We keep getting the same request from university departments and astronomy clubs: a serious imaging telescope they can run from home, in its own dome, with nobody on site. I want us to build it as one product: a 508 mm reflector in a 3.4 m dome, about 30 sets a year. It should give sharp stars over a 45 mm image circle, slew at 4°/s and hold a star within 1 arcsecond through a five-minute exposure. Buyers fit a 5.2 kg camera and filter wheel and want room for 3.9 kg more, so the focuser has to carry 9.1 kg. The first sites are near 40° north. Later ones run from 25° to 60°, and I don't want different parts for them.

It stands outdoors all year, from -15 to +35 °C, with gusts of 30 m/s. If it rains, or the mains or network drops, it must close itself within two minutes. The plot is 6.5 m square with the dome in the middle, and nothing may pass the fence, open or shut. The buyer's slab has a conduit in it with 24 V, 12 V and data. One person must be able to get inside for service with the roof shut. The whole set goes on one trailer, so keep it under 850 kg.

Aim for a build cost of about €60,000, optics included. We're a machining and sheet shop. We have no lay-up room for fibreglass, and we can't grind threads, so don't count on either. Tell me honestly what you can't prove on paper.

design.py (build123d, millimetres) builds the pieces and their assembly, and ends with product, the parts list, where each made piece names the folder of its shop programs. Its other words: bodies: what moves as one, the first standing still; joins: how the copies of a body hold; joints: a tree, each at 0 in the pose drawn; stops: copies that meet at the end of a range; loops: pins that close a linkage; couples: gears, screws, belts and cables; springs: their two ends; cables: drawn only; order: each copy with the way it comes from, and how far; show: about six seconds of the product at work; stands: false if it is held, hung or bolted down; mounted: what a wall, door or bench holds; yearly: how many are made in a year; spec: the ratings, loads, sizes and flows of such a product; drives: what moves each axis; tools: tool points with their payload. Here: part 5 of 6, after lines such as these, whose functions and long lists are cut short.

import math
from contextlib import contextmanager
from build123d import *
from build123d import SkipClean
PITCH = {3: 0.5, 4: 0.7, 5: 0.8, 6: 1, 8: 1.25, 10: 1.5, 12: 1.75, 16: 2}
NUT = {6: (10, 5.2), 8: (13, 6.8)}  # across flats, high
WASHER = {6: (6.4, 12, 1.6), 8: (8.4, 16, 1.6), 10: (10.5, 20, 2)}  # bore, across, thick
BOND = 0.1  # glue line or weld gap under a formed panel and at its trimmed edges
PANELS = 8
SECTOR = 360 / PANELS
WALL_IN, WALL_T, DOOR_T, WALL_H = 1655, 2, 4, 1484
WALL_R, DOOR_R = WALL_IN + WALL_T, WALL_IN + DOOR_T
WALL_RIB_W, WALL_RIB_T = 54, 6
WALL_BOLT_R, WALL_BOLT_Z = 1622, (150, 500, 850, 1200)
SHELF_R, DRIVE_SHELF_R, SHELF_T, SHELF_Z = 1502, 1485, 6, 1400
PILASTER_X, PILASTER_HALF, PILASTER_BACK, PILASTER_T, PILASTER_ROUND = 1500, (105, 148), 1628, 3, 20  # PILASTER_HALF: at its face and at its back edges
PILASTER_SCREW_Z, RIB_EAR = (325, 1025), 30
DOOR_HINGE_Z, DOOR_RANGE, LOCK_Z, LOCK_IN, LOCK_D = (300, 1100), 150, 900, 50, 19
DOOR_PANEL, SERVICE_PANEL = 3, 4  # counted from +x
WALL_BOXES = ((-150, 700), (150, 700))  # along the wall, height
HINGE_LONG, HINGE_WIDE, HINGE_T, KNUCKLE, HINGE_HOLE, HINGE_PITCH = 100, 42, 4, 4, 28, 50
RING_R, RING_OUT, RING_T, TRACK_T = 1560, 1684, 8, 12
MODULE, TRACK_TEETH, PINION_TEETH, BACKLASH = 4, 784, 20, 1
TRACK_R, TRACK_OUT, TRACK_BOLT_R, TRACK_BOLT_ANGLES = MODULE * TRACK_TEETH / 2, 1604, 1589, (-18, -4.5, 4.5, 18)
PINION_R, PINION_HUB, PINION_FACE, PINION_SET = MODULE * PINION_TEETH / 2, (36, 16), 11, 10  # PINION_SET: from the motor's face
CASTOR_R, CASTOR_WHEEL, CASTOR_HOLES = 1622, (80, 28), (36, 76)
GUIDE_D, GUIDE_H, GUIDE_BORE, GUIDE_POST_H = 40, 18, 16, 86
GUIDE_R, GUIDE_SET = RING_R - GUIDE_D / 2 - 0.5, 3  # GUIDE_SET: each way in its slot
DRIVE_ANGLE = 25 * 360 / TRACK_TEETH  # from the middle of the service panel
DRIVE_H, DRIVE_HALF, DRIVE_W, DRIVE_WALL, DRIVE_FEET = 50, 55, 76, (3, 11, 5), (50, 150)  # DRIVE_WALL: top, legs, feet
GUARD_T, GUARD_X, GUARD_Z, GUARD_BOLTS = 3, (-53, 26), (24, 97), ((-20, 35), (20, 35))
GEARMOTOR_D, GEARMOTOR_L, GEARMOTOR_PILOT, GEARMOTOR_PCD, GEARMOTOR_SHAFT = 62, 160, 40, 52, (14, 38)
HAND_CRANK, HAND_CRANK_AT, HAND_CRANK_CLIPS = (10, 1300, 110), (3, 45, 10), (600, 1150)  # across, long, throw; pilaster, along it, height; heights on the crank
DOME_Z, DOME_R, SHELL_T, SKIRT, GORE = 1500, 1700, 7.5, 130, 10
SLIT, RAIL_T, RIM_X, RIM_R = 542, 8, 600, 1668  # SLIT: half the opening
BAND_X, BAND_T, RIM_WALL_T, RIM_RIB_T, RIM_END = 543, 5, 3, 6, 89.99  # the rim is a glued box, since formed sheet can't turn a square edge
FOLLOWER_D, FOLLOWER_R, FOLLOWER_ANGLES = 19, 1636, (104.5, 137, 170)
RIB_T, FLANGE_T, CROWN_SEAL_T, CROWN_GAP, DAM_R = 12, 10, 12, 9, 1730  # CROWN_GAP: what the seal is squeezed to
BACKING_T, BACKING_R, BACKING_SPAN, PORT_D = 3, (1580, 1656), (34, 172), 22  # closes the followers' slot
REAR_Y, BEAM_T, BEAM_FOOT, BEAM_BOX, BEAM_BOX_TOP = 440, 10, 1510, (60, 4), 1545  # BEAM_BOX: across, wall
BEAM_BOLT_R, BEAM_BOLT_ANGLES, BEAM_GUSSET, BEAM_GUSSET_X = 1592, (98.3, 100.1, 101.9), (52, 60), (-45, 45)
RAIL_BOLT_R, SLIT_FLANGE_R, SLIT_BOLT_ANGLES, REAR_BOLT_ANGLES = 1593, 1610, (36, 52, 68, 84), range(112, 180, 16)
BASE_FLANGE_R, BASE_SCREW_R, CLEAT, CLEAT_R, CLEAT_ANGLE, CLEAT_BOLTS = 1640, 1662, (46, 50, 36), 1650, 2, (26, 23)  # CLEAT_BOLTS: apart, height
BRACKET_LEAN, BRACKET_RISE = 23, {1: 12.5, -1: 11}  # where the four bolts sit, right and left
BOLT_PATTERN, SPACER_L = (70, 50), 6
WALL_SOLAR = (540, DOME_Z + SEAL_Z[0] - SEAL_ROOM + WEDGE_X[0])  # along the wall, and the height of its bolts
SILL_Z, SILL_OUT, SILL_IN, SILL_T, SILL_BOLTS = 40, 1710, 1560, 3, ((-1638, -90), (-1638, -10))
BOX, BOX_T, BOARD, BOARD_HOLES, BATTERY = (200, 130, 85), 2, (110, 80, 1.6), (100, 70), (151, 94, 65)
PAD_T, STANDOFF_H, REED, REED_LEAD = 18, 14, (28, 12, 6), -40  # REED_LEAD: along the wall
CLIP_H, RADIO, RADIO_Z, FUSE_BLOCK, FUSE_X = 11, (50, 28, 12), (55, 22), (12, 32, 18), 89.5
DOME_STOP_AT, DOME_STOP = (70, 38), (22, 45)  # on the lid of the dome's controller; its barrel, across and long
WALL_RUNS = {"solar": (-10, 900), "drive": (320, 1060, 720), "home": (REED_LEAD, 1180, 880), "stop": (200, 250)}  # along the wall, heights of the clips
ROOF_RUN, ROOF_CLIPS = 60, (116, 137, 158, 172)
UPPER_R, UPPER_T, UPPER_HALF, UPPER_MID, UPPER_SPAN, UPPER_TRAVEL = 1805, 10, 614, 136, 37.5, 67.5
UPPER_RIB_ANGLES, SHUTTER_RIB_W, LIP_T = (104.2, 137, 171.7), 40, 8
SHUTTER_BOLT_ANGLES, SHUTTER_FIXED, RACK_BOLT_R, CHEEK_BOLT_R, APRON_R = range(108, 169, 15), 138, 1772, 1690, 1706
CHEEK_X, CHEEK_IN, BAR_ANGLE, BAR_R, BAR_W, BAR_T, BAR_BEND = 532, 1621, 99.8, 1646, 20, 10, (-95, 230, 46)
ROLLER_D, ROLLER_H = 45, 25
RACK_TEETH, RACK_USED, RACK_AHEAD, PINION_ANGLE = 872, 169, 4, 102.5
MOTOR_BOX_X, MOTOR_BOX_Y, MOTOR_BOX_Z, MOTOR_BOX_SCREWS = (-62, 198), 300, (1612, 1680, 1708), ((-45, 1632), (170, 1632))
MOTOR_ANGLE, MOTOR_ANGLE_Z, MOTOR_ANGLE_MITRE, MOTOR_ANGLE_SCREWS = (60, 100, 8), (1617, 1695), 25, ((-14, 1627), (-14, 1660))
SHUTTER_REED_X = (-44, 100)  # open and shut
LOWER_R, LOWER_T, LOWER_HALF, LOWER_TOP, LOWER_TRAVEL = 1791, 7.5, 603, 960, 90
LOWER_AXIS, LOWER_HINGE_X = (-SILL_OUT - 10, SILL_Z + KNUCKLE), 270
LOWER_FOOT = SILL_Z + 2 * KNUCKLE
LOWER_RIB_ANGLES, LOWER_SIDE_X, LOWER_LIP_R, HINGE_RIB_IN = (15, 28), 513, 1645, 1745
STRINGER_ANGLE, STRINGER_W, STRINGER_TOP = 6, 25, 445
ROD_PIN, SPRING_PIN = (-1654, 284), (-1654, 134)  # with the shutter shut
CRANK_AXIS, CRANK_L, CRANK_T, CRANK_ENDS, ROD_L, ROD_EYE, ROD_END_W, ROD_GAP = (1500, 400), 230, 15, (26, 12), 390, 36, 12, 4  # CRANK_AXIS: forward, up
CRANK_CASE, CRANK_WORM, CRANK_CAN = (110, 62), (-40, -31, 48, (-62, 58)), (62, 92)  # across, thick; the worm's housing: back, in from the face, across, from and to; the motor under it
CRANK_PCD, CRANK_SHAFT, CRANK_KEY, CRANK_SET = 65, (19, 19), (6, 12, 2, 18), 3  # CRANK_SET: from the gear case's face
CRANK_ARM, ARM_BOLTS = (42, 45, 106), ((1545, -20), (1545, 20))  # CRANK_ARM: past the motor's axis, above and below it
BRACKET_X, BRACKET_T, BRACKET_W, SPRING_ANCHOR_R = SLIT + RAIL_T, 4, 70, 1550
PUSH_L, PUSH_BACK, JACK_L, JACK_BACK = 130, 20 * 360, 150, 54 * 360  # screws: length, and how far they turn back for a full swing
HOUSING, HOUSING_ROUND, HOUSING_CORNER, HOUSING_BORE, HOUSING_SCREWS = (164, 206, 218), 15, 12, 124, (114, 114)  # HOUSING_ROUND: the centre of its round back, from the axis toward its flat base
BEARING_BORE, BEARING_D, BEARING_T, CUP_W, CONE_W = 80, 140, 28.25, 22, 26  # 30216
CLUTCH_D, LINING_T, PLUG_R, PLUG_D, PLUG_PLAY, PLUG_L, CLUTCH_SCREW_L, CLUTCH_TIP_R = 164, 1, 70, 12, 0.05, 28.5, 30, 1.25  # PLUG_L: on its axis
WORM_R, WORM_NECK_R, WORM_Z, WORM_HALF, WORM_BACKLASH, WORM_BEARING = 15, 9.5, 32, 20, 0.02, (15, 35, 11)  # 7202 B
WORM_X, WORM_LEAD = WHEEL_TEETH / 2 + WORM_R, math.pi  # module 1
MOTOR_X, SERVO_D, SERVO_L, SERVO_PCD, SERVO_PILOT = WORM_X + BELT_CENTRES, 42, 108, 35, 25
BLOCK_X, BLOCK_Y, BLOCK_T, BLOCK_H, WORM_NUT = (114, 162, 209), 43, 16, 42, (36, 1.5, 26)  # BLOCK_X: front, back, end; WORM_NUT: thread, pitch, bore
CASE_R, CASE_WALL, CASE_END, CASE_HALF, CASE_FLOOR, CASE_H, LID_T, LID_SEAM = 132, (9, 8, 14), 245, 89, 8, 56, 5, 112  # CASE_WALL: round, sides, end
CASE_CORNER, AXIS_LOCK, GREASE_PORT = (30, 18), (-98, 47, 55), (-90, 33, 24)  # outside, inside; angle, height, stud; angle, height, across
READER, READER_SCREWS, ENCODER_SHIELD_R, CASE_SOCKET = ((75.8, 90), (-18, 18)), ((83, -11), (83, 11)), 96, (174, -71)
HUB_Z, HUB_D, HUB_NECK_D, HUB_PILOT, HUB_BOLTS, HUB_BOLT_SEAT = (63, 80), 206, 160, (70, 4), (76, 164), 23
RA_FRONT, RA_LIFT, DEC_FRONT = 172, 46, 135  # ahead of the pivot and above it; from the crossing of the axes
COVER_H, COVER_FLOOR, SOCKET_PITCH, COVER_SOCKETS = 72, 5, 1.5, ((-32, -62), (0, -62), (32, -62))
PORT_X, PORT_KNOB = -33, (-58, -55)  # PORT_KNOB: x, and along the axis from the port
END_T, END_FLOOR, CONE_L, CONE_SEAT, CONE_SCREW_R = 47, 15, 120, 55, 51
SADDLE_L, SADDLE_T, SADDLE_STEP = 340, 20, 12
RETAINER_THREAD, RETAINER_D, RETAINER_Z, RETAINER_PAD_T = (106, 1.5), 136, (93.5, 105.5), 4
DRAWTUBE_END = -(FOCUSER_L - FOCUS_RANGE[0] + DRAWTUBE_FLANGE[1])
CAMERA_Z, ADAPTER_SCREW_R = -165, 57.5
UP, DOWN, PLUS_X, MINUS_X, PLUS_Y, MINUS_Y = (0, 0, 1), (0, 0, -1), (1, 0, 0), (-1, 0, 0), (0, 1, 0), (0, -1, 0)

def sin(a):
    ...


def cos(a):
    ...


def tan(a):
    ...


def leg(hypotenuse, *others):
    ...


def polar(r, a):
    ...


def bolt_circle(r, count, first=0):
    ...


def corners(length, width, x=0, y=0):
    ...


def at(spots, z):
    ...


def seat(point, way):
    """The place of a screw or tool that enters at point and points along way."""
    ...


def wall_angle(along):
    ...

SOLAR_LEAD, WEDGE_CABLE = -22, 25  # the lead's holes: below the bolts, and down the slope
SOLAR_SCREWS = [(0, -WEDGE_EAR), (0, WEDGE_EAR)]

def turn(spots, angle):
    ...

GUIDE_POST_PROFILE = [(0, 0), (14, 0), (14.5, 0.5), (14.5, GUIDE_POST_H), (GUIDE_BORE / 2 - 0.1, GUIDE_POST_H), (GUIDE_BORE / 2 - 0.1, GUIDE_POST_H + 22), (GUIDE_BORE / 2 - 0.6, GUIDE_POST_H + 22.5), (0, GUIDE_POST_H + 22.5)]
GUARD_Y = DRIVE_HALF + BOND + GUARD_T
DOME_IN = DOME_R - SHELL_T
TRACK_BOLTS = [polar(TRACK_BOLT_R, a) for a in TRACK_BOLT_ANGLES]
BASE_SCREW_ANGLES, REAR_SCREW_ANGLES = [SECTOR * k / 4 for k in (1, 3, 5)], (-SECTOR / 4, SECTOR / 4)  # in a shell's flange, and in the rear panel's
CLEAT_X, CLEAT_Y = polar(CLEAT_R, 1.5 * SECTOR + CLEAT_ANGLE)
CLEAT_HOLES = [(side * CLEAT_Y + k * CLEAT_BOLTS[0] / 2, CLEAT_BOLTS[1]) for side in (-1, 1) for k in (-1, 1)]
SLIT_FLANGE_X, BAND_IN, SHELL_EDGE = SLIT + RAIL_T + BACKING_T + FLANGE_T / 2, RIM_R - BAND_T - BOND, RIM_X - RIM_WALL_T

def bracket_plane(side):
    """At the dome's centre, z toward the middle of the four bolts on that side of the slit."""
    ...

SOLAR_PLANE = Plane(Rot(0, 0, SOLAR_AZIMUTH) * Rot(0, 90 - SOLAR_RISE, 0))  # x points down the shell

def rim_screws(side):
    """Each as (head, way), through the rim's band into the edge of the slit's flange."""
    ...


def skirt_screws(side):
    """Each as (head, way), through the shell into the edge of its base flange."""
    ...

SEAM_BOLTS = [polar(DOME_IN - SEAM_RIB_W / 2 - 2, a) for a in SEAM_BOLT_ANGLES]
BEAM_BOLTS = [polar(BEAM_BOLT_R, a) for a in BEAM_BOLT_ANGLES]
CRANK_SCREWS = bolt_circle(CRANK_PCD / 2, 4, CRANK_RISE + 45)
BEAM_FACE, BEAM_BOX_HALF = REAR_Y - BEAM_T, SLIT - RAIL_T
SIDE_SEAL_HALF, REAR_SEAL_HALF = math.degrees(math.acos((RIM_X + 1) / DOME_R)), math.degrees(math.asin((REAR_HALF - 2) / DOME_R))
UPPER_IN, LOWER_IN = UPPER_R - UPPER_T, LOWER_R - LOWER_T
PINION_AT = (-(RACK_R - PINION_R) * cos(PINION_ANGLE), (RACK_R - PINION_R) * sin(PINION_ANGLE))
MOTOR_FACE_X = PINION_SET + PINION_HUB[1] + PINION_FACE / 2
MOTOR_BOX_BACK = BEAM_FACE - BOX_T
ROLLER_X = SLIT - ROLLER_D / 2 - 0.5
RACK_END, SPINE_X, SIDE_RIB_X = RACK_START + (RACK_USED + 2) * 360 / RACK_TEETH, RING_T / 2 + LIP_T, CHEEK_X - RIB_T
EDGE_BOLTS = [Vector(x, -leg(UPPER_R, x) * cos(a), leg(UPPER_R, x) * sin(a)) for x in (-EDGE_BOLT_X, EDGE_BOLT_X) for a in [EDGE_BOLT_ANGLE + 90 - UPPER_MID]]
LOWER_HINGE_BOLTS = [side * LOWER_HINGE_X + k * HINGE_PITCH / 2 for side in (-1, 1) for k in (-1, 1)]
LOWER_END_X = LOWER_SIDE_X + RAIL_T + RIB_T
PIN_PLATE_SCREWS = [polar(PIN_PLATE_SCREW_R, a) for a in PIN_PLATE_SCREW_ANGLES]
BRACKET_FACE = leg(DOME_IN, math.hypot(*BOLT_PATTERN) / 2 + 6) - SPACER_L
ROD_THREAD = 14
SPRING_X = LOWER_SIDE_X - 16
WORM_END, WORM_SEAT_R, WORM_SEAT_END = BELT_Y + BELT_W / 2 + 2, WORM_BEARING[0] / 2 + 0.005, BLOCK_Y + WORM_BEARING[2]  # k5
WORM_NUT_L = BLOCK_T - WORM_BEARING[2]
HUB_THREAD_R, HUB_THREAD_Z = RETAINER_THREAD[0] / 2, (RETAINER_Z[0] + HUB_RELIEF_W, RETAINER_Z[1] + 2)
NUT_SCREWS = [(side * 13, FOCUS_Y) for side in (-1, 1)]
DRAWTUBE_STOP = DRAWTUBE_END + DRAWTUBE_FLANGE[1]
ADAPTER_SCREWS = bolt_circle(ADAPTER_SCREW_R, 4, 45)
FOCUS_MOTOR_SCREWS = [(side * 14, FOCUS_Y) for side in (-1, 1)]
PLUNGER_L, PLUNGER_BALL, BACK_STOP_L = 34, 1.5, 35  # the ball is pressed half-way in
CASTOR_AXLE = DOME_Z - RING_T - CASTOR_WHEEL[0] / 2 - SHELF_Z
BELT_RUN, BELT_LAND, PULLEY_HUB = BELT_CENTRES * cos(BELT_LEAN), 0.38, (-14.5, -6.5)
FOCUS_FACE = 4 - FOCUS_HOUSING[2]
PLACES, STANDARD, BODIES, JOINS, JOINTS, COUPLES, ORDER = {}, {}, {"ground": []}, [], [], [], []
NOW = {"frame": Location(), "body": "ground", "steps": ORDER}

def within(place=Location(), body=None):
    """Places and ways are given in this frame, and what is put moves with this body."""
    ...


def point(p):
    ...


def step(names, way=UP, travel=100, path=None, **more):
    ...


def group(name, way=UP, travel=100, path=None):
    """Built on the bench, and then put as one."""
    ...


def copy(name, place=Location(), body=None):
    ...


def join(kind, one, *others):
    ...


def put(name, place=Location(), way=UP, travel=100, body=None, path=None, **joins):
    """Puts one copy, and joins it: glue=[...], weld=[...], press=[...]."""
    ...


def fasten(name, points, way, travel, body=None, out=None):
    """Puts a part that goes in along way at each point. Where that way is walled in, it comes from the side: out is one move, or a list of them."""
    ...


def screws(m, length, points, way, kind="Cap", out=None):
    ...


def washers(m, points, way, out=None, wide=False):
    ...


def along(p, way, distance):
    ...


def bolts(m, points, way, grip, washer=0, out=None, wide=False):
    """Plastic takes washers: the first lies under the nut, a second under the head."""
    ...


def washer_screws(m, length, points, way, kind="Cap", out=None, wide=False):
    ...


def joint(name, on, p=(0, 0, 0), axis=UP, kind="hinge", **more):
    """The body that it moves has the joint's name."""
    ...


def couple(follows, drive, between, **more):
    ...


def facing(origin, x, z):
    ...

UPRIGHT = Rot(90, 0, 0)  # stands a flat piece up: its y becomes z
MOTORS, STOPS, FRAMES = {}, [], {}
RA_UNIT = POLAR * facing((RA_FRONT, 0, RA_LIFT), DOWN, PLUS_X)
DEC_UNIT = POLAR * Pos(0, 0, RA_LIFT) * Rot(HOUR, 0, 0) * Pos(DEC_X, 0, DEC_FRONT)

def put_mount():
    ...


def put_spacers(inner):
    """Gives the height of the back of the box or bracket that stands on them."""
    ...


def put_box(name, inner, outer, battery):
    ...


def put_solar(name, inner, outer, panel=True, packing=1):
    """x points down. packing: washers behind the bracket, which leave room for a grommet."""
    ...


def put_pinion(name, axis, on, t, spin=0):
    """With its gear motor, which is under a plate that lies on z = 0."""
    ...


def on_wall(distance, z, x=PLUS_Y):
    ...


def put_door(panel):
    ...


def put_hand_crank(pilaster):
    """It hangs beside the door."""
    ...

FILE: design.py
def put_wall():
    for k in range(PANELS):
        with within(Rot(0, 0, (k + 0.5) * SECTOR)):
            with group(f"wall panel {k + 1}", PLUS_X, 200):
                skin = put({DOOR_PANEL: "Door panel", SERVICE_PANEL: "Service panel"}.get(k, "Wall panel"))
                foot = put("Wall foot", way=MINUS_X, travel=250, weld=[skin])
                if k == DOOR_PANEL:
                    put("Door frame", way=MINUS_X, travel=250, weld=[skin])
                ribs = [put("Wall rib", Rot(0, 0, side * SECTOR / 2) * Pos(0, -side * WALL_RIB_T / 2, 0) * UPRIGHT, MINUS_X, 250, weld=[skin, foot]) for side in (-1, 1)]
                shelf = put("Drive shelf" if k == SERVICE_PANEL else "Wall shelf", Pos(0, 0, SHELF_Z - SHELF_T), weld=[skin, *ribs])
                if k != SERVICE_PANEL:  # that one stays open for the dome drive
                    put("Fascia", weld=[shelf])
                    put("Cornice", way=MINUS_X, weld=[shelf])
                with within(Pos(GUIDE_R, 0, SHELF_Z)):
                    put("Guide post")
                    washers(10, [(0, 0, -SHELF_T)], UP)
                    screws(10, 25, [(0, 0, -SHELF_T - WASHER[10][2])], UP)
                if k == DOOR_PANEL:
                    put_door(skin)
                if k == SERVICE_PANEL:
                    pinion = put_services(skin)
    for k in range(PANELS):
        with within(Rot(0, 0, k * SECTOR)):
            bolts(8, [(WALL_BOLT_R, -WALL_RIB_T, z) for z in WALL_BOLT_Z], PLUS_Y, 2 * WALL_RIB_T, out=(-200, 0, 0))
            with within(Pos(CASTOR_R, 0, SHELF_Z)):
                step([copy("Castor fork"), copy("Castor wheel", Pos(0, 0, CASTOR_AXLE) * Rot(0, 90, 0), f"castor {k + 1}")])
                for side in (-1, 1):
                    screws(6, 10, [(x, y, 3) for x, y in corners(*CASTOR_HOLES) if y * side > 0], DOWN, out=(0, side * 30, 0))
                joint(f"castor {k + 1}", "ground", (0, 0, CASTOR_AXLE), PLUS_X)
            pilaster = put("Pilaster", way=MINUS_X, travel=200)
            screws(3, 12, [(PILASTER_X, WALL_RIB_T / 2, z) for z in PILASTER_SCREW_Z], PLUS_X)
            if k == HAND_CRANK_AT[0]:
                put_hand_crank(pilaster)
    return pinion

def put_services(skin):
    inner, outer = leg(WALL_IN, BOLT_PATTERN[0] / 2 + 6), leg(WALL_R, BOLT_PATTERN[0] / 2 - 6)
    for (distance, z), name in zip(WALL_BOXES, ("wall battery", "wall controller")):
        with within(on_wall(distance, z)):
            put_box(name, inner, outer, "battery" in name)
    with within(on_wall(*WALL_SOLAR, DOWN)):
        put("Solar grommet", Pos(-SOLAR_LEAD, 0, WALL_R), travel=20)
        put_solar("wall solar", WALL_IN, WALL_R, packing=2)
    put("Reed switch", on_wall(0, WALL_H - REED[1] / 2) * Pos(0, 0, WALL_IN - 0.1 - REED[2]), UP, glue=[skin])
    put("Shelf grommet", Pos(*polar(WALL_IN - CLIP_H, wall_angle(REED_LEAD)), SHELF_Z), travel=120)
    for distance, *heights in WALL_RUNS.values():
        for z in heights:
            put("Cable clip", on_wall(distance, z, DOWN) * Pos(0, 0, WALL_IN - BOND) * Rot(180, 0, 0), MINUS_X, 30, glue=[skin])
    with within(Rot(0, 0, DRIVE_ANGLE) * Pos(TRACK_R - PINION_R, 0, SHELF_Z)):
        FRAMES["dome drive"] = NOW["frame"]
        with group("dome drive", travel=200):
            put("Drive bracket")
            with within(Pos(0, 0, DRIVE_H)):
                pinion = put_pinion("Dome motor", "dome", "ground", DRIVE_WALL[0])
            put("Pinion guard", way=MINUS_X)
            for side in (-1, 1):
                washer_screws(6, 16, [(x, side * GUARD_Y, z) for x, z in GUARD_BOLTS], (0, -side, 0))
        washer_screws(6, 12, at(corners(*DRIVE_FEET), DRIVE_WALL[2]), DOWN)
    return pinion


# ---- Dome
DOME = Pos(0, 0, DOME_Z)
LOWER_OPEN = Pos(0, *LOWER_AXIS) * Rot(LOWER_TRAVEL, 0, 0) * Pos(0, -LOWER_AXIS[0], -LOWER_AXIS[1])
CRANK_AT, CRANK_FACE = Vector(0, -CRANK_AXIS[0], CRANK_AXIS[1]), SLIT - CRANK_CASE[1]
ROD_X = (CRANK_FACE - CRANK_SET + ROD_GAP + ROD_END_W / 2, LOWER_SIDE_X - ROD_GAP - ROD_END_W / 2)  # at the crank and at the shutter; its ball ends take the skew
ROD_REACH = leg(ROD_L, ROD_X[1] - ROD_X[0])


def arch(x):
    return facing((x, 0, 0), MINUS_Y, MINUS_X)


def rising(a):
    """The direction in the slit's plane, a degrees above the front horizon."""
    return (0, -cos(a), sin(a))


def across(a):
    """Stands a flat piece across the slit, with its y along rising(a)."""
    return Rot(180 - a, 0, 0)


def crank_angle(pin):
    """Above the front horizon, with the rod's other end at pin."""
    reach = Vector(0, *pin) - CRANK_AT
    return math.degrees(math.atan2(reach.Z, -reach.Y) + math.acos((CRANK_L**2 + reach.length**2 - ROD_REACH**2) / (2 * CRANK_L * reach.length)))


ROD_PIN_OPEN = tuple((LOWER_OPEN * Pos(0, *ROD_PIN)).position)[1:]
CRANK_OPEN, CRANK_SHUT = crank_angle(ROD_PIN_OPEN), crank_angle(ROD_PIN)
CRANK_TRAVEL = round(CRANK_SHUT - CRANK_OPEN, 3)


def put_ring(pinion):
    with group("dome ring", travel=100):
        rings = [put("Ring segment", Rot(0, 0, SECTOR / 2) * Pos(0, 0, -RING_T))]
        tracks = []
        for k in range(1, PANELS + 1):
            tracks.append(put("Track segment", Rot(0, 0, k * SECTOR) * Pos(0, 0, -RING_T - TRACK_T), DOWN))
            if k < PANELS:
                rings.append(put("Ring segment", Rot(0, 0, (k + 0.5) * SECTOR) * Pos(0, 0, -RING_T)))
            screws(6, 20, at(turn(TRACK_BOLTS, k * SECTOR), 0), DOWN)
        put("Magnet", Rot(0, 0, (SERVICE_PANEL + 0.5) * SECTOR) * Pos(WALL_IN - REED[1] / 2, 0, -RING_T - REED[2]) * Rot(0, 0, 90), DOWN, glue=[rings[SERVICE_PANEL]])
    joint("dome", "ground")
    couple("dome pinion", "dome", [pinion, tracks[SERVICE_PANEL]], ratio=TRACK_TEETH / PINION_TEETH)
    for k in range(PANELS):
        with within(DOME.inverse() * Rot(0, 0, (k + 0.5) * SECTOR) * Pos(GUIDE_R, 0, SHELF_Z), "ground"):
            top = GUIDE_POST_PROFILE[-1][1]
            put("Guide roller", Pos(0, 0, GUIDE_POST_H), body=f"guide {k + 1}")
            put("Guide washer", Pos(0, 0, top))
            screws(6, 12, [(0, 0, top + WASHER[6][2])], DOWN)
            joint(f"guide {k + 1}", "ground", (0, 0, GUIDE_POST_H))


def rail_bolts(side, angles, flange):
    """From the slit outward: through the rear rib where there is one, the rail with its backing, and the shell's flange."""
    for rib in (RIB_T, 0):
        for a in [a for a in angles if (a in REAR_BOLT_ANGLES) == bool(rib)]:
            grip = rib + RAIL_T + BACKING_T * (a < BACKING_SPAN[1]) + flange
            bolts(6, [along((side * (SLIT - rib), 0, 0), rising(a), RAIL_BOLT_R)], (side, 0, 0), grip, 2 if rib else 1, wide=True)


def put_arches():
    panel = put("Rear panel")
    put("Rear flange", Rot(0, 0, 90) * Pos(0, 0, FLANGE_T / 2), MINUS_Y, 200, glue=[panel])
    put("Rear seal", Rot(0, 0, 90), PLUS_Y, glue=[panel])
    for a in ROOF_CLIPS:
        out = Vector(along((ROOF_RUN, 0, 0), rising(a), leg(DOME_IN, ROOF_RUN))).normalized()
        put("Cable clip", facing(out * leg(DOME_IN - BOND, 14), rising(a + 90), -out), tuple(-out), 30, glue=[panel])
    for side in (-1, 1):
        put("Rear rib", arch(side * (SLIT - RIB_T / 2)), (side, 0, 0), glue=[panel])
    with group("head beam", MINUS_Y):
        box = put("Beam box", Pos(0, BEAM_FACE - BEAM_BOX[0] / 2, BEAM_BOX_TOP - BEAM_BOX[0] / 2))
        for side in (-1, 1):
            put("Beam end", arch(side * (SLIT - RAIL_T / 2)), (side, 0, 0), weld=[box])
        beam = put("Head beam", Pos(0, REAR_Y - BEAM_T / 2, 0) * UPRIGHT, PLUS_Y, weld=[box])
        for x in BEAM_GUSSET_X:
            put("Beam gusset", Pos(0, BEAM_FACE, BEAM_BOX_TOP) * arch(x), MINUS_Y, weld=[box, beam])
        put("Crown seal", Pos(0, REAR_Y + CROWN_SEAL_T / 2, 0) * UPRIGHT, PLUS_Y, 30, glue=[beam])
    for side in (-1, 1):
        x = side * (SLIT + RAIL_T)
        with group(f"rail {side}", (side, 0, 0)):
            rail = put("Right rail" if side > 0 else "Left rail", arch(side * (SLIT + RAIL_T / 2)))
            put("Rail backing", arch(x + side * BACKING_T / 2), (side, 0, 0), weld=[rail])
        rail_bolts(side, [a for a in REAR_BOLT_ANGLES if 180 - a not in SLIT_BOLT_ANGLES], 0)
        bolts(8, [(side * BEAM_BOX_HALF, -u, v) for u, v in BEAM_BOLTS], (side, 0, 0), 2 * RAIL_T + BACKING_T)
        for y in (-CLEAT_Y, CLEAT_Y):
            put("Cleat", Pos(x, y, 0) * Rot(0, 0, 90 - 90 * side), (side, 0, 0))
        bolts(6, [(x + side * BRACKET_T, y, z) for y, z in CLEAT_HOLES], (-side, 0, 0), BRACKET_T + RAIL_T)
    with group("sill", MINUS_Y, 200):
        sill = put("Sill")
        for side in (-1, 1):
            put("Sill end", arch(side * (SLIT - SILL_T / 2)), (side, 0, 0), weld=[sill])
    for side in (-1, 1):
        bolts(6, [(side * (SLIT + RAIL_T), y, z) for y, z in SILL_BOLTS], (-side, 0, 0), RAIL_T + SILL_T)


def put_base_screws():
    """From inside, they hold the cupola down on its ring."""
    for x, y in corners(2 * CLEAT_X, 2 * CLEAT_Y):
        screws(8, 12, [(x, y, BRACKET_T)], DOWN, out=(math.copysign(40, x), -math.copysign(200, y), 60))
    for a in [90 + a for a in REAR_SCREW_ANGLES] + [half + side * a for half in (0, 180) for side in (-1, 1) for a in BASE_SCREW_ANGLES]:
        washer_screws(6, 20, [(*polar(BASE_SCREW_R, a), FLANGE_T)], DOWN, out=(*polar(-200, a), 0), wide=True)


SHELL_SEATS = (BRACKET_FACE + SPACER_L, leg(DOME_R, math.hypot(*BOLT_PATTERN) / 2 - 6))


def put_shells():
    for half in (0, 1):
        for side in (1, -1):
            with within(Rot(0, 0, 180 * half)), group(f"shell {half} {side}", (side, 0, 0), 400):
                skin = put("Right shell" if side > 0 else "Left shell")
                put("Seam rib", Pos(0, -RIB_T / 2, 0) * Rot(0, 0, 90 - 90 * side) * UPRIGHT, PLUS_Y, glue=[skin])
                put("Base flange", Pos(0, 0, FLANGE_T / 2) * (Rot(180, 0, 0) if side > 0 else Rot(0, 0, 180)), DOWN, 200, glue=[skin])
                rib = put("Rim rib", arch(side * (SHELL_EDGE - RIM_RIB_T / 2)), (-side, 0, 0), glue=[skin])
                wall = put("Rim wall", arch(side * (RIM_X - RIM_WALL_T / 2)), rising(45), 150, glue=[rib])
                face = put("Right rim band" if side > 0 else "Left rim band", arch(side * (RIM_X + BAND_X) / 2), rising(45), glue=[rib, wall])
                put("Slit flange", arch(side * SLIT_FLANGE_X), (-side, 0, 0), glue=[face])
                for m, spots in ((4, rim_screws(side)), (5, skirt_screws(side))):
                    for p, way in spots:
                        screws(m, 20, [p], way, "Button")
                put("Side seal", Rot(0, 0, 90 - side * (90 + SIDE_SEAL_HALF / 2)), DOWN, glue=[skin])
                if side > 0:
                    with within(Location(SOLAR_PLANE)):
                        put_solar("rain" if half else "dome solar", DOME_IN, DOME_R, panel=not half)
                if not half:
                    with within(Location(bracket_plane(side))):
                        face = put_spacers(SHELL_SEATS[0])
                        put("Crank bracket" if side > 0 else "Spring bracket", Rot(0, -side * BRACKET_LEAN, 0), DOWN, 300)
                        bolts(6, at(corners(*BOLT_PATTERN), face - BRACKET_T), UP, SHELL_SEATS[1] - face + BRACKET_T, washer=1)
    for side in (-1, 1):
        rail_bolts(side, [*SLIT_BOLT_ANGLES, *(180 - a for a in SLIT_BOLT_ANGLES)], FLANGE_T)
        bolts(8, [(side * x, -RIB_T, z) for x, z in SEAM_BOLTS], PLUS_Y, 2 * RIB_T, washer=2, out=(-side * 100, 0, 0))


def put_shutter_carriage():
    motor_box = put("Motor box", path=[(0, -20, 0), (0, 0, 200)])
    washer_screws(6, 12, [(x, MOTOR_BOX_BACK, z) for x, z in MOTOR_BOX_SCREWS], PLUS_Y)
    for x in SHUTTER_REED_X:
        put("Reed switch", facing((x, MOTOR_BOX_BACK, MOTOR_BOX_Z[1]), PLUS_X, MINUS_Y), glue=[motor_box])
    with group("shutter drive", travel=200):
        put("Motor angle", Pos(MOTOR_FACE_X, BEAM_FACE, MOTOR_ANGLE_Z[0]) * Rot(0, 0, 180))
        with within(facing((MOTOR_FACE_X, *PINION_AT), MINUS_Y, MINUS_X)):
            pinion = put_pinion("Shutter motor", "upper shutter", "dome", MOTOR_ANGLE[2], PINION_ANGLE)
    feet = [(x, BEAM_FACE - MOTOR_ANGLE[2], z) for x, z in MOTOR_ANGLE_SCREWS]
    washer_screws(6, 20, feet, PLUS_Y)
    with within(body="upper shutter"):
        with group("carriage", travel=400):
            bar = put("Cross bar", across(BAR_ANGLE))
            for side, name in ((-1, "left roller"), (1, "right roller")):
                put("Cheek", arch(side * (CHEEK_X + RAIL_T / 2)), (side, 0, 0), weld=[bar])
                with within(seat(along((side * ROLLER_X, 0, 0), rising(BAR_ANGLE), BAR_R), rising(BAR_ANGLE + 180))):
                    put("Side roller", body=name)
                    fasten("Shoulder screw", [(0, 0, ROLLER_H)], DOWN, 40)
                    joint(name, "upper shutter")
        for side in (-1, 1):
            for a in FOLLOWER_ANGLES:
                name, p = f"follower {len(PLACES.get('Follower stud', ())) + 1}", along((side * (CHEEK_X + RAIL_T), 0, 0), rising(a), FOLLOWER_R)
                step([copy("Follower stud", seat(p, (-side, 0, 0))), copy("Follower roller", seat(p, (-side, 0, 0)), name)], way=(side, 0, 0), travel=40)
                joint(name, "upper shutter", p, PLUS_X)
    return pinion


def under_shutter(side, a):
    """The moves from a cheek's screw at angle a, between rear panel and shutter and over the crown seal, to the open slit."""
    stations = [Vector(rising(a)) * CHEEK_BOLT_R] + [Vector(-side * 120, 0, 0) + Vector(rising(b)) * DOME_R for b in (*range(a, 106, -8), 106, 103, 95)]
    return [tuple(q - p) for p, q in zip(stations, stations[1:])]


def put_upper_shutter(pinion):
    with within(body="upper shutter"):
        with group("upper shutter", path=[(0, 0, 12), along((0, 0, 0), rising(UPPER_RIB_ANGLES[-1]), 400)]):
            skin = put("Upper shutter", Rot(90 - UPPER_MID, 0, 0))
            inward = rising(UPPER_MID + 180)
            with group("rack", inward, 500):
                rack = put("Rack", arch(0))
                spines = [put("Spine", arch(side * (SPINE_X - LIP_T / 2)), (side, 0, 0)) for side in (-1, 1)]
                bolts(6, [along((-SPINE_X, 0, 0), rising(a), RACK_BOLT_R) for a in SHUTTER_BOLT_ANGLES], PLUS_X, 2 * SPINE_X, washer=2)
            join("glue", skin, *spines)
            ribs = {}
            for side, spine in zip((-1, 1), spines):
                end_for_end = Rot(0, 0, SHUTTER_FIXED) * Rot(90 + 90 * side, 0, 0) * Rot(0, 0, -SHUTTER_FIXED)
                side_rib = put("Upper side rib", arch(side * (CHEEK_X - RIB_T / 2)) * end_for_end, inward, 500, glue=[skin])
                for a in UPPER_RIB_ANGLES:
                    ribs[side, a] = put("Upper rib", across(a) * Rot(0, 90 - 90 * side, 0), rising(a + 180), 200, glue=[skin, spine, side_rib])
                put("Upper lip", arch(side * (UPPER_HALF + LIP_T / 2)) * Rot(0, 0, UPPER_MID - 90), (side, 0, 0), glue=[skin])
            with within(Rot(-UPPER_TRAVEL, 0, 0)):
                put("Apron", Pos(0, REAR_Y + CROWN_GAP + LIP_T / 2, 0) * Rot(0, 0, 180) * UPRIGHT, DOWN, 200, glue=[skin])
            edge = UPPER_IN - SHUTTER_RIB_W - BOND
            for a, x in zip(UPPER_RIB_ANGLES[::2], SHUTTER_REED_X):  # one stands over its reed switch when the shutter is open, the other when it is shut
                put("Magnet", across(a) * Rot(0, 0, -math.degrees(math.asin(x / edge))) * Pos(0, edge, 0) * UPRIGHT, rising(a + 180), 30, glue=[ribs[math.copysign(1, x), a]])
            with within(Rot(90 - UPPER_MID, 0, 0)):
                for p in EDGE_BOLTS:
                    bolts(6, [tuple(p)], tuple(-p.normalized()), UPPER_T + 0.06, washer=2)
        for side in (-1, 1):
            for a in SHUTTER_BOLT_ANGLES:  # done up from inside, with the carriage run forward over the slit
                washer_screws(6, 20, [along((side * SIDE_RIB_X, 0, 0), rising(a), CHEEK_BOLT_R)], (side, 0, 0), out=under_shutter(side, a), wide=True)
    joint("upper shutter", "dome", axis=PLUS_X, range=[0, UPPER_TRAVEL])
    couple("upper shutter pinion", "upper shutter", [pinion, rack], ratio=-RACK_TEETH / PINION_TEETH)


def put_lower_shutter():
    with group("lower shutter", path=[(0, 0, 20), (0, -300, 0)]), within(LOWER_OPEN, "lower shutter"):
        skin = put("Lower shutter")
        foot = put("Hinge rib", Pos(0, 0, LOWER_FOOT) * Rot(0, 0, 180), PLUS_Y, 200, glue=[skin])
        sides = [put(name, arch(side * (LOWER_END_X - RIB_T / 2)), PLUS_Y, 200, glue=[skin, foot]) for side, name in ((-1, "Lower side rib"), (1, "Right lower side rib"))]
        for side in (-1, 1):
            put("Lower stringer", Rot(0, 0, side * STRINGER_ANGLE - 90) * UPRIGHT, PLUS_Y, 200, glue=[skin, foot])
        ribs = [put("Lower rib", across(a), rising(a + 180), 200, glue=[skin] + sides * (a == LOWER_RIB_ANGLES[0])) for a in LOWER_RIB_ANGLES]
        for side in (-1, 1):
            put("Pin plate", arch(side * (LOWER_SIDE_X + RAIL_T / 2)), (-side, 0, 0))
            washer_screws(6, 20, [(side * LOWER_END_X, -u, v) for u, v in PIN_PLATE_SCREWS], (-side, 0, 0), "Button")
        put("Spring stud", seat((-LOWER_SIDE_X, *SPRING_PIN), MINUS_X), PLUS_X)
        screws(6, 16, [(-LOWER_SIDE_X - RAIL_T, *SPRING_PIN)], PLUS_X)
        for side in (-1, 1):
            put("Lower lip", arch(side * (LOWER_HALF + LIP_T / 2)), (side, 0, 0), glue=[skin, foot, *ribs])
            hinge = Pos(side * LOWER_HINGE_X, *LOWER_AXIS)
            step([copy("Fixed leaf", LOWER_OPEN.inverse() * hinge, "dome"), copy("Moving leaf", hinge * Rot(180, 0, 0))], DOWN)
        bolts(6, [(x, LOWER_AXIS[0] - HINGE_HOLE, LOWER_FOOT - HINGE_T) for x in LOWER_HINGE_BOLTS], UP, HINGE_T + RIB_T, washer=1)
    bolts(6, [(x, LOWER_AXIS[0] + HINGE_HOLE, SILL_Z + HINGE_T) for x in LOWER_HINGE_BOLTS], DOWN, HINGE_T + SILL_T)
    joint("lower shutter", "dome", (0, *LOWER_AXIS), MINUS_X, range=[0, LOWER_TRAVEL])
    STOPS.append({"joint": "lower shutter", "at": LOWER_TRAVEL, "between": [ribs[-1], "Right rim band-1"]})  # the gear motor's cam switch stops the crank as the ribs seat, and its worm and brake hold it


SPRING_TOP = Vector(along((-SPRING_X, 0, 0), rising(BRACKET_RISE[-1]), SPRING_ANCHOR_R))
SPRING_FOOT = (LOWER_OPEN * Pos(-SPRING_X, *SPRING_PIN)).position
SPRING_L = round((SPRING_FOOT - SPRING_TOP).length - 14, 2)


def put_crank_drive():
    """On the arm of the right rail, before the shells go on."""
    with within(facing((CRANK_FACE, CRANK_AT.Y, CRANK_AT.Z), MINUS_Y, MINUS_X)):
        (back, middle, _, (low, _)), spin = CRANK_WORM, Rot(0, 0, CRANK_OPEN + 180)
        with within(facing((back, low, middle), PLUS_X, PLUS_Y)):
            FRAMES["crank drive"], can = NOW["frame"], copy("Crank motor")
        MOTORS["crank"] = [copy("Crank gearbox"), copy("Crank motor shaft", spin, "crank")]
        step([can, *MOTORS["crank"]], travel=60)
        screws(6, 16, at(CRANK_SCREWS, -CRANK_CASE[1] - RAIL_T), UP, "Button")
        joint("crank", "dome", range=[0, CRANK_TRAVEL])
        with within(spin * Pos(0, 0, CRANK_SET), "crank"):
            put("Crank")
            screws(4, 16, [(CRANK_KEY[1] + 16, 0, CRANK_T / 2)], MINUS_X, "Set")


def put_linkage():
    washer_screws(6, 12, [(BRACKET_X + BRACKET_T, -u, v) for u, v in turn(ARM_BOLTS, BRACKET_RISE[1])], MINUS_X, out=along((0, 0, 0), rising(BRACKET_RISE[1]), -200), wide=True)
    top, foot = Vector(ROD_X[0], 0, 0) + CRANK_AT + Vector(rising(CRANK_OPEN)) * CRANK_L, Vector(ROD_X[1], *ROD_PIN_OPEN)
    pins, way = ((top, "crank", MINUS_X), (foot, "lower shutter", PLUS_X)), (foot - top).normalized()
    for p, body, inward in pins:
        fasten("Rod spacer", [along(p, inward, ROD_END_W / 2 + ROD_GAP)], inward, 20, body)
    rod = facing(top, way, way.cross(Vector(PLUS_X)).cross(way))
    with group("rod", (0, way.Z, -way.Y)), within(rod, "rod"):
        put("Rod", Pos(ROD_EYE - ROD_THREAD, 0, 0) * Rot(0, 90, 0))
        STANDARD["Nut M8"] = "ISO4032 M8"
        for x, side in ((ROD_EYE + NUT[8][1], -1), (ROD_L - ROD_EYE - NUT[8][1], 1)):
            fasten("Nut M8", [(x, 0, 0)], (-side, 0, 0), 30)  # locks the rod's length
        for place, out, (p, body, inward) in zip((Location(), Pos(ROD_L, 0, 0) * Rot(0, 0, 180)), (MINUS_X, PLUS_X), pins):
            step([copy("Rod end", place), copy("Rod ball", rod.inverse() * seat(p, inward), body)], out, 30)
    for (p, body, inward), length in zip(pins, (30, 25)):
        with within(body=body):
            screws(8, length, [along(p, inward, -ROD_END_W / 2)], inward)
    joint("rod", "crank", top, PLUS_X)
    put("Spring post", seat((-BRACKET_X, SPRING_TOP.Y, SPRING_TOP.Z), MINUS_X), PLUS_X)
    screws(8, 20, [(-BRACKET_X - BRACKET_T, SPRING_TOP.Y, SPRING_TOP.Z)], PLUS_X, out=(0, 200, 0))
    put("Spring", seat(SPRING_TOP, SPRING_TOP - SPRING_FOOT) * Pos(0, 0, 7), PLUS_X)
    return [{"between": ["rod", "lower shutter"], "at": point(foot), "axis": list(PLUS_X)}]


put_mount()
DOME_PINION = put_wall()
with within(DOME, "dome"):
    put_ring(DOME_PINION)
    with group("cupola", travel=1600):
        put_arches()
        put_crank_drive()
        SHUTTER_PINION = put_shutter_carriage()
        put_shells()
        put_upper_shutter(SHUTTER_PINION)
        put_lower_shutter()
        LOOPS = put_linkage()
        for side, name in ((1, "dome controller"), (-1, "dome battery")):
            with within(Rot(0, 0, 180) * Location(bracket_plane(side))):
                put_box(name, *SHELL_SEATS, side < 0)
    put_base_screws()


# ---------------------------------------------------------------- The product
def made(material, finish, *names, folder=None, **more):
    return {name: {"folder": folder or name.lower().replace(" ", "_"), "material": material, "finish": finish, **more} for name in names}


def bought(what, finish, material, grams, *threads):
    return {"bought": what, "finish": finish, "material": material, "grams": grams, **({"threads": list(threads)} if threads else {})}


def male(m, length, start=0, pitch=None):
    return {"male": True, "d": m, "pitch": pitch or PITCH[m], "from": [0, 0, start], "to": [0, 0, start - length]}


def female(m, spots, start, end, pitch=None):
    return [{"male": False, "d": m, "pitch": pitch or PITCH[m], "from": [x, y, start], "to": [x, y, end]} for x, y in spots]


AL, SHEET_AL, STEEL, STAINLESS = "aluminium 6061-T6", "aluminium 5052-H32", "mild steel S235", "stainless steel 304"
BLACK, ANODISED, ORANGE, BLUE = "#141416 paint", "#141416 anodised aluminium", "#e8621a anodised aluminium", "#1668c8 plastic"
WHITE, PALE, DARK = "#f4f4f2 plastic", "#d9d9d2 paint", "#121214 plastic"
DOME_MOTOR = "planetary gear motor 62 mm, 12 V 30 W, 18 rpm, 9 N m, keyed shaft, with brake and encoder"
SHUTTER_MOTOR = "planetary gear motor 62 mm, 12 V 30 W, 7 rpm, 24 N m, keyed shaft, with brake, encoder and hand-crank override"
CRANK_MOTOR = "right-angle worm gear motor, 12 V 30 W, 1.7 rpm, 90 N m, keyed shaft, with brake, encoder, two cam end switches and hand-crank override"
ROD_END = "female rod end M8, bore 8, lined, 10 kN"
SERVO = "DC servo gear motor 42 mm, 24 V 50 W, 420 rpm, 0.8 N m, with encoder"
FOCUS_UNIT = "lead screw gear motor 36 mm, 12 V 4 W, with encoder and nut"
IMAGER = "cooled CCD camera with filter wheel, 12 V 40 W"
SOLAR = "solar charger module 5 W with 14.1 V regulator, aluminium frame with corner caps"
TAPER_BEARING, WORM_BEARINGS = "taper roller bearing 30216, 80 x 140 x 28.25", "angular contact ball bearing 7202 B, sealed, 15 x 35 x 11"
HINGE, LOCK, CASTOR, FOLLOWER = "heavy stainless butt hinge 100 x 84 x 4", "quarter-turn latch 19 mm, with wing and nut", "fixed castor 80 x 28, polyurethane, 120 kg", "stud cam follower 19 x 7, M8, with a hexagon socket at each end"
FOCUS_ROLLER, RTV = "needle track roller bearing STO 6, 6 x 19 x 10", "soft neutral-curing (alkoxy) RTV silicone adhesive, cured in place 2 thick"
PIECES = {
    **made("ASA", WHITE, "Right shell", "Left shell", "Right rim band", "Left rim band", "Rear panel", "Upper shutter", "Lower shutter", inside=DARK),
    **made("ASA", WHITE, "Rim wall"),
    **made("ASA", "#d9d9d2 plastic", "Pilaster"),
    **made(SHEET_AL, PALE, "Wall panel", "Door panel", "Service panel", "Door", "Door frame", "Cornice", "Fascia", "Wall rib", "Wall foot", "Wall shelf", "Drive shelf"),
    **made("ASA", DARK, "Seam rib", "Rear rib", "Upper rib", "Upper lip", "Lower rib", "Hinge rib", "Lower lip", "Base flange", "Rear flange", "Slit flange", "Spine", "Upper side rib", "Apron", "Lower side rib",
           "Right lower side rib", "Lower stringer", "Rim rib"),
    **made("rubber EPDM", "#3a3f48 rubber", "Side seal", "Rear seal"),  # a drip skirt, which hangs free of the wall and isn't squeezed
    **made("foam", "dark grey foam", "Battery pad", "Battery nest", "Crown seal", "Retainer pad"),
    **made("felt", "dark grey felt", "Hub seal"),
    **made("acetal (POM)", "#d8cfa8 plastic", "Side roller"),
    **made("acetal (POM)", DARK, "Guide roller"),
    **made("PA12", DARK, "Lower baffle", "Upper baffle", "Encoder shield", "Box", "Pinion guard"),
    **made("PA12", "#4a4e58 plastic", "Motor box"),
    **made("FR4", "green", "Board"),
    **made("PA12", "#6e6c68 plastic", "Solar bracket", "Wall solar bracket"),
    **made(SHEET_AL, "#eeece4 paint", "Sill", "Sill end"),
    **made(SHEET_AL, BLACK, "Ring segment", "Head beam", "Cheek", "Pin plate", "Box lid", "Crank bracket", "Spring bracket", "Shroud", "Left rail", "Right rail", "Cleat",
           "Rail backing", "Beam end", "Beam gusset", "Stop lid"),
    **made("aluminium 6063-T6", BLACK, "Beam box"),
    **made(SHEET_AL, "#4a4e58 paint", "Cross bar"),
    **made(AL, "aluminium", "Track segment", "Guide post", "Drive bracket", "Motor angle", "Lens spacer"),
    **made("stainless spring steel 301", "stainless steel", "Focus track"),
    **made(AL, ANODISED, "Mirror hub", threads=[male(RETAINER_THREAD[0], HUB_THREAD_Z[1] - HUB_THREAD_Z[0], HUB_THREAD_Z[1], RETAINER_THREAD[1])]),
    **made(AL, ANODISED, "Mirror retainer", threads=female(RETAINER_THREAD[0], [(0, 0)], *RETAINER_Z, RETAINER_THREAD[1])),
    **made("aluminium 7075-T6", "aluminium", "Crank"),
    **made("aluminium 7075-T6", ANODISED, "Worm block", threads=[{"male": False, "d": WORM_NUT[0], "pitch": WORM_NUT[1], "from": [WORM_X, BLOCK_Y + BLOCK_T, WORM_Z], "to": [WORM_X, WORM_SEAT_END - 2, WORM_Z]}]),
    **made(STAINLESS, "stainless steel", "Worm nut", threads=[male(WORM_NUT[0], WORM_NUT_L, WORM_NUT_L, WORM_NUT[1])]),
    **made(AL, ANODISED, "Rack", "Base plate", "Side plate", "Jack block", "Jack lug", "Polar housing", "Dec housing", "Port cover", "Polar gear case", "Dec gear case", "Gear lid", "Drive lid", "Axis hub",
           "Rear cover", "End plate", "Weight cone", "Saddle", "Jaw", "Back plate", "Middle ring", "Front ring", "Strut end", "Dovetail", "Dovetail post", "Secondary cell", "Secondary baffle", "Spider hub",
           "Vane", "Focuser body", "Drawtube", "Camera adapter", "Focus arm", "Focus housing", "Finder stalk", "Finder ring"),
    **made(AL, "#1668c8 anodised aluminium", "Push block"),
    **made(SHEET_AL, "#8c9096 anodised aluminium", "Grease cover"),
    **made(AL, ORANGE, "Node", "Node cap"),
    **made(AL, ANODISED, "Front node", folder="node"),
    **made(AL, ANODISED, "Front node cap", folder="node_cap"),
    **made(STEEL, "#b4b4b0 paint", "Pier foot", "Pier pipe", "Gusset", "Pier top", "Stop bracket"),
    **made(STAINLESS, "stainless steel", "Pinion", "Rod", "Spring post", "Spring stud", "Trunnion", "Weight shaft", "Small weight", "Large weight", "Weight stop"),
    **made(STAINLESS, "dark grey steel", "Spring"),
    **made("steel C45", "steel", "Axis shaft"),
    **made("alloy steel 42CrMo4", "steel", "Worm"),
    **made("tool steel O1", "steel", "Clutch plug"),
    **made("phosphor bronze", "bronze", "Worm wheel", "Centre bush"),
    **{name: {"bought": what} for name, what in STANDARD.items()},
    "Lid screw": {"bought": "TAPPING 3.5x9.5"},
    "Board screw": {"bought": "TAPPING 2.9x9.5"},
    "Azimuth post": bought("hardened dowel pin 16 m6 x 80, ISO 8734", "steel", "bearing steel", 126),
    "Focus pin": bought("hardened dowel pin 6 m6 x 40, ISO 8734", "steel", "bearing steel", 8.8),
    "Thrust pad": bought("hardened thrust washer 10 x 5.2 x 3", "steel", "bearing steel", 1.3),
    "Disc spring stack": bought("stack of 8 disc springs DIN 2093 A, 10 x 5.2 x 0.5, in nested pairs, 450 N as fitted", "blackened steel", "spring steel", 1.8),
    "Worm bearing inner": bought(WORM_BEARINGS, "steel", "bearing steel", 19),
    "Worm bearing outer": bought(WORM_BEARINGS, "steel", "bearing steel", 26),
    "Spring plunger": bought("long ball spring plunger M10 x 34, heavy spring 57 to 104 N", "blackened steel", "steel", 14, male(10, PLUNGER_L)),

    "Clutch screw": bought("cone-point set screw ISO 4027 M10 x 30, 45H", "blackened steel", "steel", 14, male(10, CLUTCH_SCREW_L - 5 + CLUTCH_TIP_R)),
    "Clutch lining": bought("oil-proof friction lining, ring 164 x 118 x 1", "dark grey plastic", "bakelite", 18),
    "Grease shield": bought("Nilos ring 30216 AV", "zinc steel", "steel", 42),
    "Focus bearing inner": bought(FOCUS_ROLLER, "steel", "bearing steel", 4),
    "Focus bearing outer": bought(FOCUS_ROLLER, "steel", "bearing steel", 14),
    "Bearing cup": bought(TAPER_BEARING, "steel", "bearing steel", 528),
    "Bearing cone": bought(TAPER_BEARING, "steel", "bearing steel", 1072),
    "Shaft nut": bought("slotted lock nut KMK16 with locking screw, M80 x 2", "steel", "steel", 420, *female(BEARING_BORE, [(0, 0)], 0, 16, 2)),
    "Encoder ring": bought("absolute optical encoder ring 150 x 130 x 10", "stainless steel", "stainless steel", 320),
    "Encoder reader": bought("absolute optical encoder read head, 26 bit, SSI, 5 V", "black plastic", "aluminium", 25),
    "Servo": bought(SERVO, "black paint", "steel", 560, *female(4, bolt_circle(SERVO_PCD / 2, 4, 45), 0, -10)),
    "Servo shaft": bought(SERVO, "steel", "steel", 20),
    "Dome motor": bought(DOME_MOTOR, "#9a9890 paint", "steel", 2300, *female(5, bolt_circle(GEARMOTOR_PCD / 2, 4, 45), 0, -10)),
    "Dome motor shaft": bought(DOME_MOTOR, "steel", "steel", 60),
    "Shutter motor": bought(SHUTTER_MOTOR, "#9a9890 paint", "steel", 2650, *female(5, bolt_circle(GEARMOTOR_PCD / 2, 4, 45), 0, -10)),
    "Shutter motor shaft": bought(SHUTTER_MOTOR, "steel", "steel", 60),
    "Crank gearbox": bought(CRANK_MOTOR, "#8e8c86 paint", "steel", 3300, *female(6, CRANK_SCREWS, -CRANK_CASE[1], 12 - CRANK_CASE[1])),
    "Crank motor": bought(CRANK_MOTOR, "#26272b paint", "steel", 1100),
    "Crank motor shaft": bought(CRANK_MOTOR, "steel", "steel", 75),
    "Worm pulley": bought("timing pulley HTD 3M, 40 teeth, bore 10, without flanges", "aluminium", "aluminium", 38, {"male": False, "d": 4, "pitch": 0.7, "from": [0, 12, sum(PULLEY_HUB) / 2], "to": [0, 5, sum(PULLEY_HUB) / 2]}),
    "Motor pulley": bought("timing pulley HTD 3M, 20 teeth, bore 8, flanged", "aluminium", "aluminium", 12, {"male": False, "d": 4, "pitch": 0.7, "from": [-9, 0, sum(PULLEY_HUB) / 2], "to": [-4, 0, sum(PULLEY_HUB) / 2]}),
    "Belt": bought("timing belt HTD 195-3M-9", "black rubber", "rubber", 5),
    "Socket": bought("keyed circular socket M16 with plug, 12 poles, 5 A", "black plastic", "brass", 25, male(16, 12, pitch=SOCKET_PITCH)),
    "Stop button": bought("latching mushroom stop button in a box, 4 NC, 10 A", "yellow plastic", "PC", 160),
    "Dome stop button": bought("latching mushroom stop button for a 22 mm panel hole, 1 NC, 5 A", "red plastic", "PC", 35, male(DOME_STOP[0], 14, pitch=1)),
    "Button nut": bought("thin nut M22 x 1", "chrome", "brass", 6, *female(DOME_STOP[0], [(0, 0)], 0, 3, 1)),
    "Hand crank": bought("hand crank for override drives, 1300 long, with a 7 mm hexagon", "zinc steel", "steel", 520),
    "Tool clip": {**bought("self-adhesive spring clip for 10 mm rod", "black plastic", "PA6", 1.5), "flexible": True},
    "Push knob": bought("lobed knob 45 with stud M10 x 130", BLUE, "steel", 106, male(10, PUSH_L)),
    "Jack screw": bought("hexagon head screw ISO 4017 M16 x 150, threaded to the head", "blackened steel", "steel", 235, male(16, JACK_L)),
    "Elevation knob": bought("lobed knob 80 with stud M12 x 55", BLUE, "steel", 160, male(12, 55)),
    "Cover knob": bought("lobed knob 63 with stud M10 x 20", BLUE, "steel", 65, male(10, 20)),
    "Lock knob": bought("lobed knob 60 with brass-tipped stud M10 x 55", BLUE, "steel", 80, male(10, AXIS_LOCK[2])),
    "Thumb screw": bought("knurled thumb screw M4 x 22", "black plastic", "PA6", 1, male(4, 22)),
    "Short strut": bought("carbon fibre tube 25.4 x 22.4, cut to length", "#26272b plastic", "carbon fibre", 59),
    "Long strut": bought("carbon fibre tube 25.4 x 22.4, cut to length, long", "#26272b plastic", "carbon fibre", 114),
    "Primary mirror": bought("ellipsoidal mirror 521 mm, f/3, conic -0.69, aluminised", "chrome", "glass", 18700),
    "Secondary mirror": bought("spherical convex mirror 191 mm, aluminised", "chrome", "glass", 1580),
    "Mirror bed": bought(RTV, "dark grey rubber", "silicone", 8),
    "Mirror pad": bought(RTV, "dark grey rubber", "silicone", 1.1),
    "Rear lens": bought("coated corrector lens 90 mm, positive meniscus", "clear", "glass", 170),
    "Front lens": bought("coated corrector lens 90 mm, negative meniscus", "clear", "glass", 150),
    "Fan": bought("fan 80 x 25, 12 V 1.5 W", "black plastic", "PBT", 80),
    "Focus controller": bought("focus and fan controller 12 V 2 A", "#8c9096 plastic", "ABS", 180),
    "Focus motor": bought(FOCUS_UNIT, "steel", "steel", 170, *female(3, [(x, 0) for x, _ in FOCUS_MOTOR_SCREWS], FOCUS_FACE, FOCUS_FACE + 7)),
    "Focus screw": bought(FOCUS_UNIT, "steel", "steel", 45),
    "Focus nut": bought(FOCUS_UNIT, "brass", "brass", 50, *female(4, [(x, 0) for x, _ in NUT_SCREWS], DRAWTUBE_END, DRAWTUBE_STOP)),
    "Filter wheel": bought(IMAGER, BLACK, "aluminium", 2400, *female(4, ADAPTER_SCREWS, CAMERA_Z, CAMERA_Z - 10)),
    "Camera": bought(IMAGER, "#14508c paint", "aluminium", 2300),
    "Camera cooler": bought(IMAGER, BLACK, "aluminium", 500),
    "Finder": bought("finder telescope 8 x 40", BLACK, "aluminium", 320),
    "Spacer": bought("round spacer 12 x 6.4 x 6", "aluminium", "aluminium", 1.3),
    **dict.fromkeys(("Guide washer", "Wide washer"), bought("wide washer ISO 7093 M6, 6.4 x 18 x 1.6", "stainless steel", "stainless steel", 2.8)),
    "Grommet": bought("rubber grommet for a 16 mm hole in 2 mm sheet", "black rubber", "rubber", 1.5),
    "Pier grommet": bought("rubber grommet for a 16 mm hole in a 4 mm wall", "black rubber", "rubber", 1.8),
    "Port grommet": bought("rubber grommet for a 26 mm hole in 3 mm plate", "black rubber", "rubber", 2.5),
    "Cable clip": bought("self-adhesive cable clip 20 x 20, for 3 to 5 mm", "black plastic", "PA6", 2),
    "Sill seal": bought("self-adhesive EPDM foam tape 4 x 4, cut to length", "dark grey foam", "foam", 3),
    "Jamb seal": bought("self-adhesive EPDM foam tape 4 x 4, cut to length", "dark grey foam", "foam", 4),
    "Fuse block": bought("battery guard 12 V 0.002 W, with a 10 A blade fuse and a low-voltage cut-off at 11.4 V that stops discharge only and passes charging current", "black plastic", "PA6", 14),
    "Radio": bought("low-power serial radio module 5 V, 0.02 W while listening, in a case with its aerial", "black plastic", "ABS", 18),
    "Stop transmitter": bought("wireless stop transmitter with a contact input and its own five-year cell, in a case with its aerial", "black plastic", "ABS", 25),
    "Stop receiver": bought("wireless stop receiver 12 V 0.01 W with a latching relay, in a case with its aerial", "black plastic", "ABS", 35),
    "Shelf grommet": bought("rubber grommet for a 9 mm hole in 6 mm plate", "black rubber", "rubber", 0.7),
    "Solar grommet": bought("rubber grommet for a 7 mm hole in 2 mm sheet", "black rubber", "rubber", 0.2),
    "Battery": bought("sealed lead battery 12 V 7 Ah, 151 x 65 x 94", "black plastic", "ABS", 2100),
    "Solar frame": bought(SOLAR, "aluminium", "aluminium", 300, *female(4, SOLAR_SCREWS, 0, 10)),
    "Solar cells": bought(SOLAR, "#3c3852 paint", "glass", 290),
    "Solar corner": bought(SOLAR, "black plastic", "PA6", 6),
    "Rain sensor": bought("optical rain sensor 5 V 0.01 W, with switched output", WHITE, "ASA", 220, *female(4, SOLAR_SCREWS, 0, 10)),
    "Reed switch": bought("reed switch in a flat case, 0.5 A", "black plastic", "PBT", 4),
    "Magnet": bought("actuating magnet in a flat case", "black plastic", "ferrite", 6),
    "Fixed leaf": bought(HINGE, "stainless steel", "stainless steel", 100),
    "Moving leaf": bought(HINGE, "stainless steel", "stainless steel", 80),
    "Lock barrel": bought(LOCK, "chrome", "zinc", 22, male(LOCK_D, DOOR_T + 3, 3, 1)),
    "Lock cam": bought(LOCK, "chrome", "zinc", 35),
    "Lock nut": bought("thin nut M19 x 1", "chrome", "brass", 5, *female(LOCK_D, [(0, 0)], 0, 3, 1)),
    "Castor fork": bought(CASTOR, "zinc steel", "steel", 260),
    "Castor wheel": bought(CASTOR, "dark grey plastic", "PA6", 150),
    "Follower stud": bought(FOLLOWER, "steel", "stainless steel", 9, male(8, RAIL_T + 1)),
    "Follower roller": bought(FOLLOWER, "steel", "stainless steel", 13),
    "Shoulder screw": bought("shoulder screw ISO 7379 8 x 25, M6", "stainless steel", "stainless steel", 18, male(6, 11, -ROLLER_H)),
    "Rod spacer": bought("round spacer 16 x 8.2 x 4", "stainless steel", "stainless steel", 4.7),
    "Rod end": bought(ROD_END, "zinc steel", "steel", 30, {"male": False, "d": 8, "pitch": 1.25, "from": [ROD_EYE, 0, 0], "to": [ROD_EYE - ROD_THREAD - 2, 0, 0]}),
    "Rod ball": bought(ROD_END, "chrome", "bearing steel", 10),
}


# ---------------------------------------------------------------- Cables
def lead(d, *runs, finish="black rubber"):
    """A cable from corner to corner of its runs, each (body, frame, corners), with every corner rounded."""
    bodies = [body for body, _, spots in runs for _ in spots]
    spots = [(place * Pos(*p)).position for _, place, spots in runs for p in spots]
    ways = [(b - a).normalized() for a, b in zip(spots, spots[1:])]
    through = [(bodies[0], spots[0], ways[0])]
    for k in range(1, len(spots) - 1):
        before, after = ways[k - 1], ways[k]
        half = before.get_angle(after) / 2
        room = min((spots[k] - spots[k + side]).length for side in (-1, 1))
        reach = max(3.5 * d * tan(half), min(0.45 * room, 8 * d * tan(half)))
        if half < 4:
            through.append((bodies[k], spots[k], (before + after).normalized()))
            continue
        middle = spots[k] + (after - before).normalized() * (reach * tan(half / 2))
        through += [(bodies[k], spots[k] - before * reach, before), *[(bodies[k], middle, (before + after).normalized())] * (half > 25), (bodies[k], spots[k] + after * reach, after)]
    through.append((bodies[-1], spots[-1], ways[-1]))
    return {"d": d, "finish": finish, "through": [[body, [round(v, 2) for v in p], [round(v, 4) for v in way]] for body, p, way in through]}


def round_the_wall(r, a, b, z):
    steps = math.ceil(abs(b - a) / 7)
    return [(*polar(r, a + (b - a) * k / steps), z) for k in range(steps + 1)]


PLUG_OUT, PLUG_IN = -32, 12  # the ends of a socket with its plug
PLUGS = {"supply": (36, 31), "stop": (22, 24), "solar": (-7, 33), "link": (-28, 33), "motor 1": (45, 4), "motor 2": (45, -19), "sensors 1": (-47, 14), "sensors 2": (-47, -14),
         "brake 1": (23, -8), "brake 2": (23, -31), "standby": (-17, 33), "rain": (-36, -33)}  # on the board
REAR, REAR_BOARD = RA_UNIT * Pos(0, 0, -HOUSING[2] - COVER_H), COVER_FLOOR + 5 + BOARD[2]
TRUNK_SOCKET, STOP_SOCKET, RA_SOCKET = COVER_SOCKETS
SERVICE = (SERVICE_PANEL + 0.5) * SECTOR


def through_polar_axis(offset, out):
    """Up the polar shaft, round the declination shaft and out of the port."""
    z = offset - DEC_FRONT
    return ("right ascension", DEC_UNIT, [(-250, 0, z), (-52, 0, z), (PORT_X - 8, -32, z), (PORT_X, -48, z), (PORT_X, -out, z)])


def through_dec_axis(offset):
    """In at the weight cone, up the declination shaft and out along the saddle."""
    cone, groove = -HOUSING[2] - END_T - 18, HUB_Z[1] + SADDLE_T - 6
    return [("right ascension", DEC_UNIT, [(offset, -140, cone), (offset, 0, cone), (0, offset, -150)]), ("declination", DEC_UNIT, [(0, offset, -50), (0, offset, groove - 45), (0, offset, groove), (-SADDLE_L / 2 - 55, offset, groove)])]


def gear_case_leads(body, unit):
    """To the servo's back; and under the worm block, through the shield, to the read head."""
    x, y = CASE_SOCKET
    floor, (head_x, _), (head_y, _) = CASE_FLOOR + 1.4, READER_SCREWS[0], READER[1]
    return [lead(3, (body, unit, [(x + 2, y - 2, PLUG_IN), (x + 2, y - 2, WORM_Z), (MOTOR_X, BLOCK_Y - SERVO_L, WORM_Z)])),
            lead(2.5, (body, unit, [(x - 3, y + 2, PLUG_IN), (x - 3, y + 2, 23), (x - 22, y + 8, 23), (x - 26, y + 8, floor), (134, -50, floor), (110, -32, floor), (100, -32, CASE_FLOOR + 4), (head_x, -32, CASE_FLOOR + 4), (head_x, head_y, CASE_FLOOR + 4)]))]
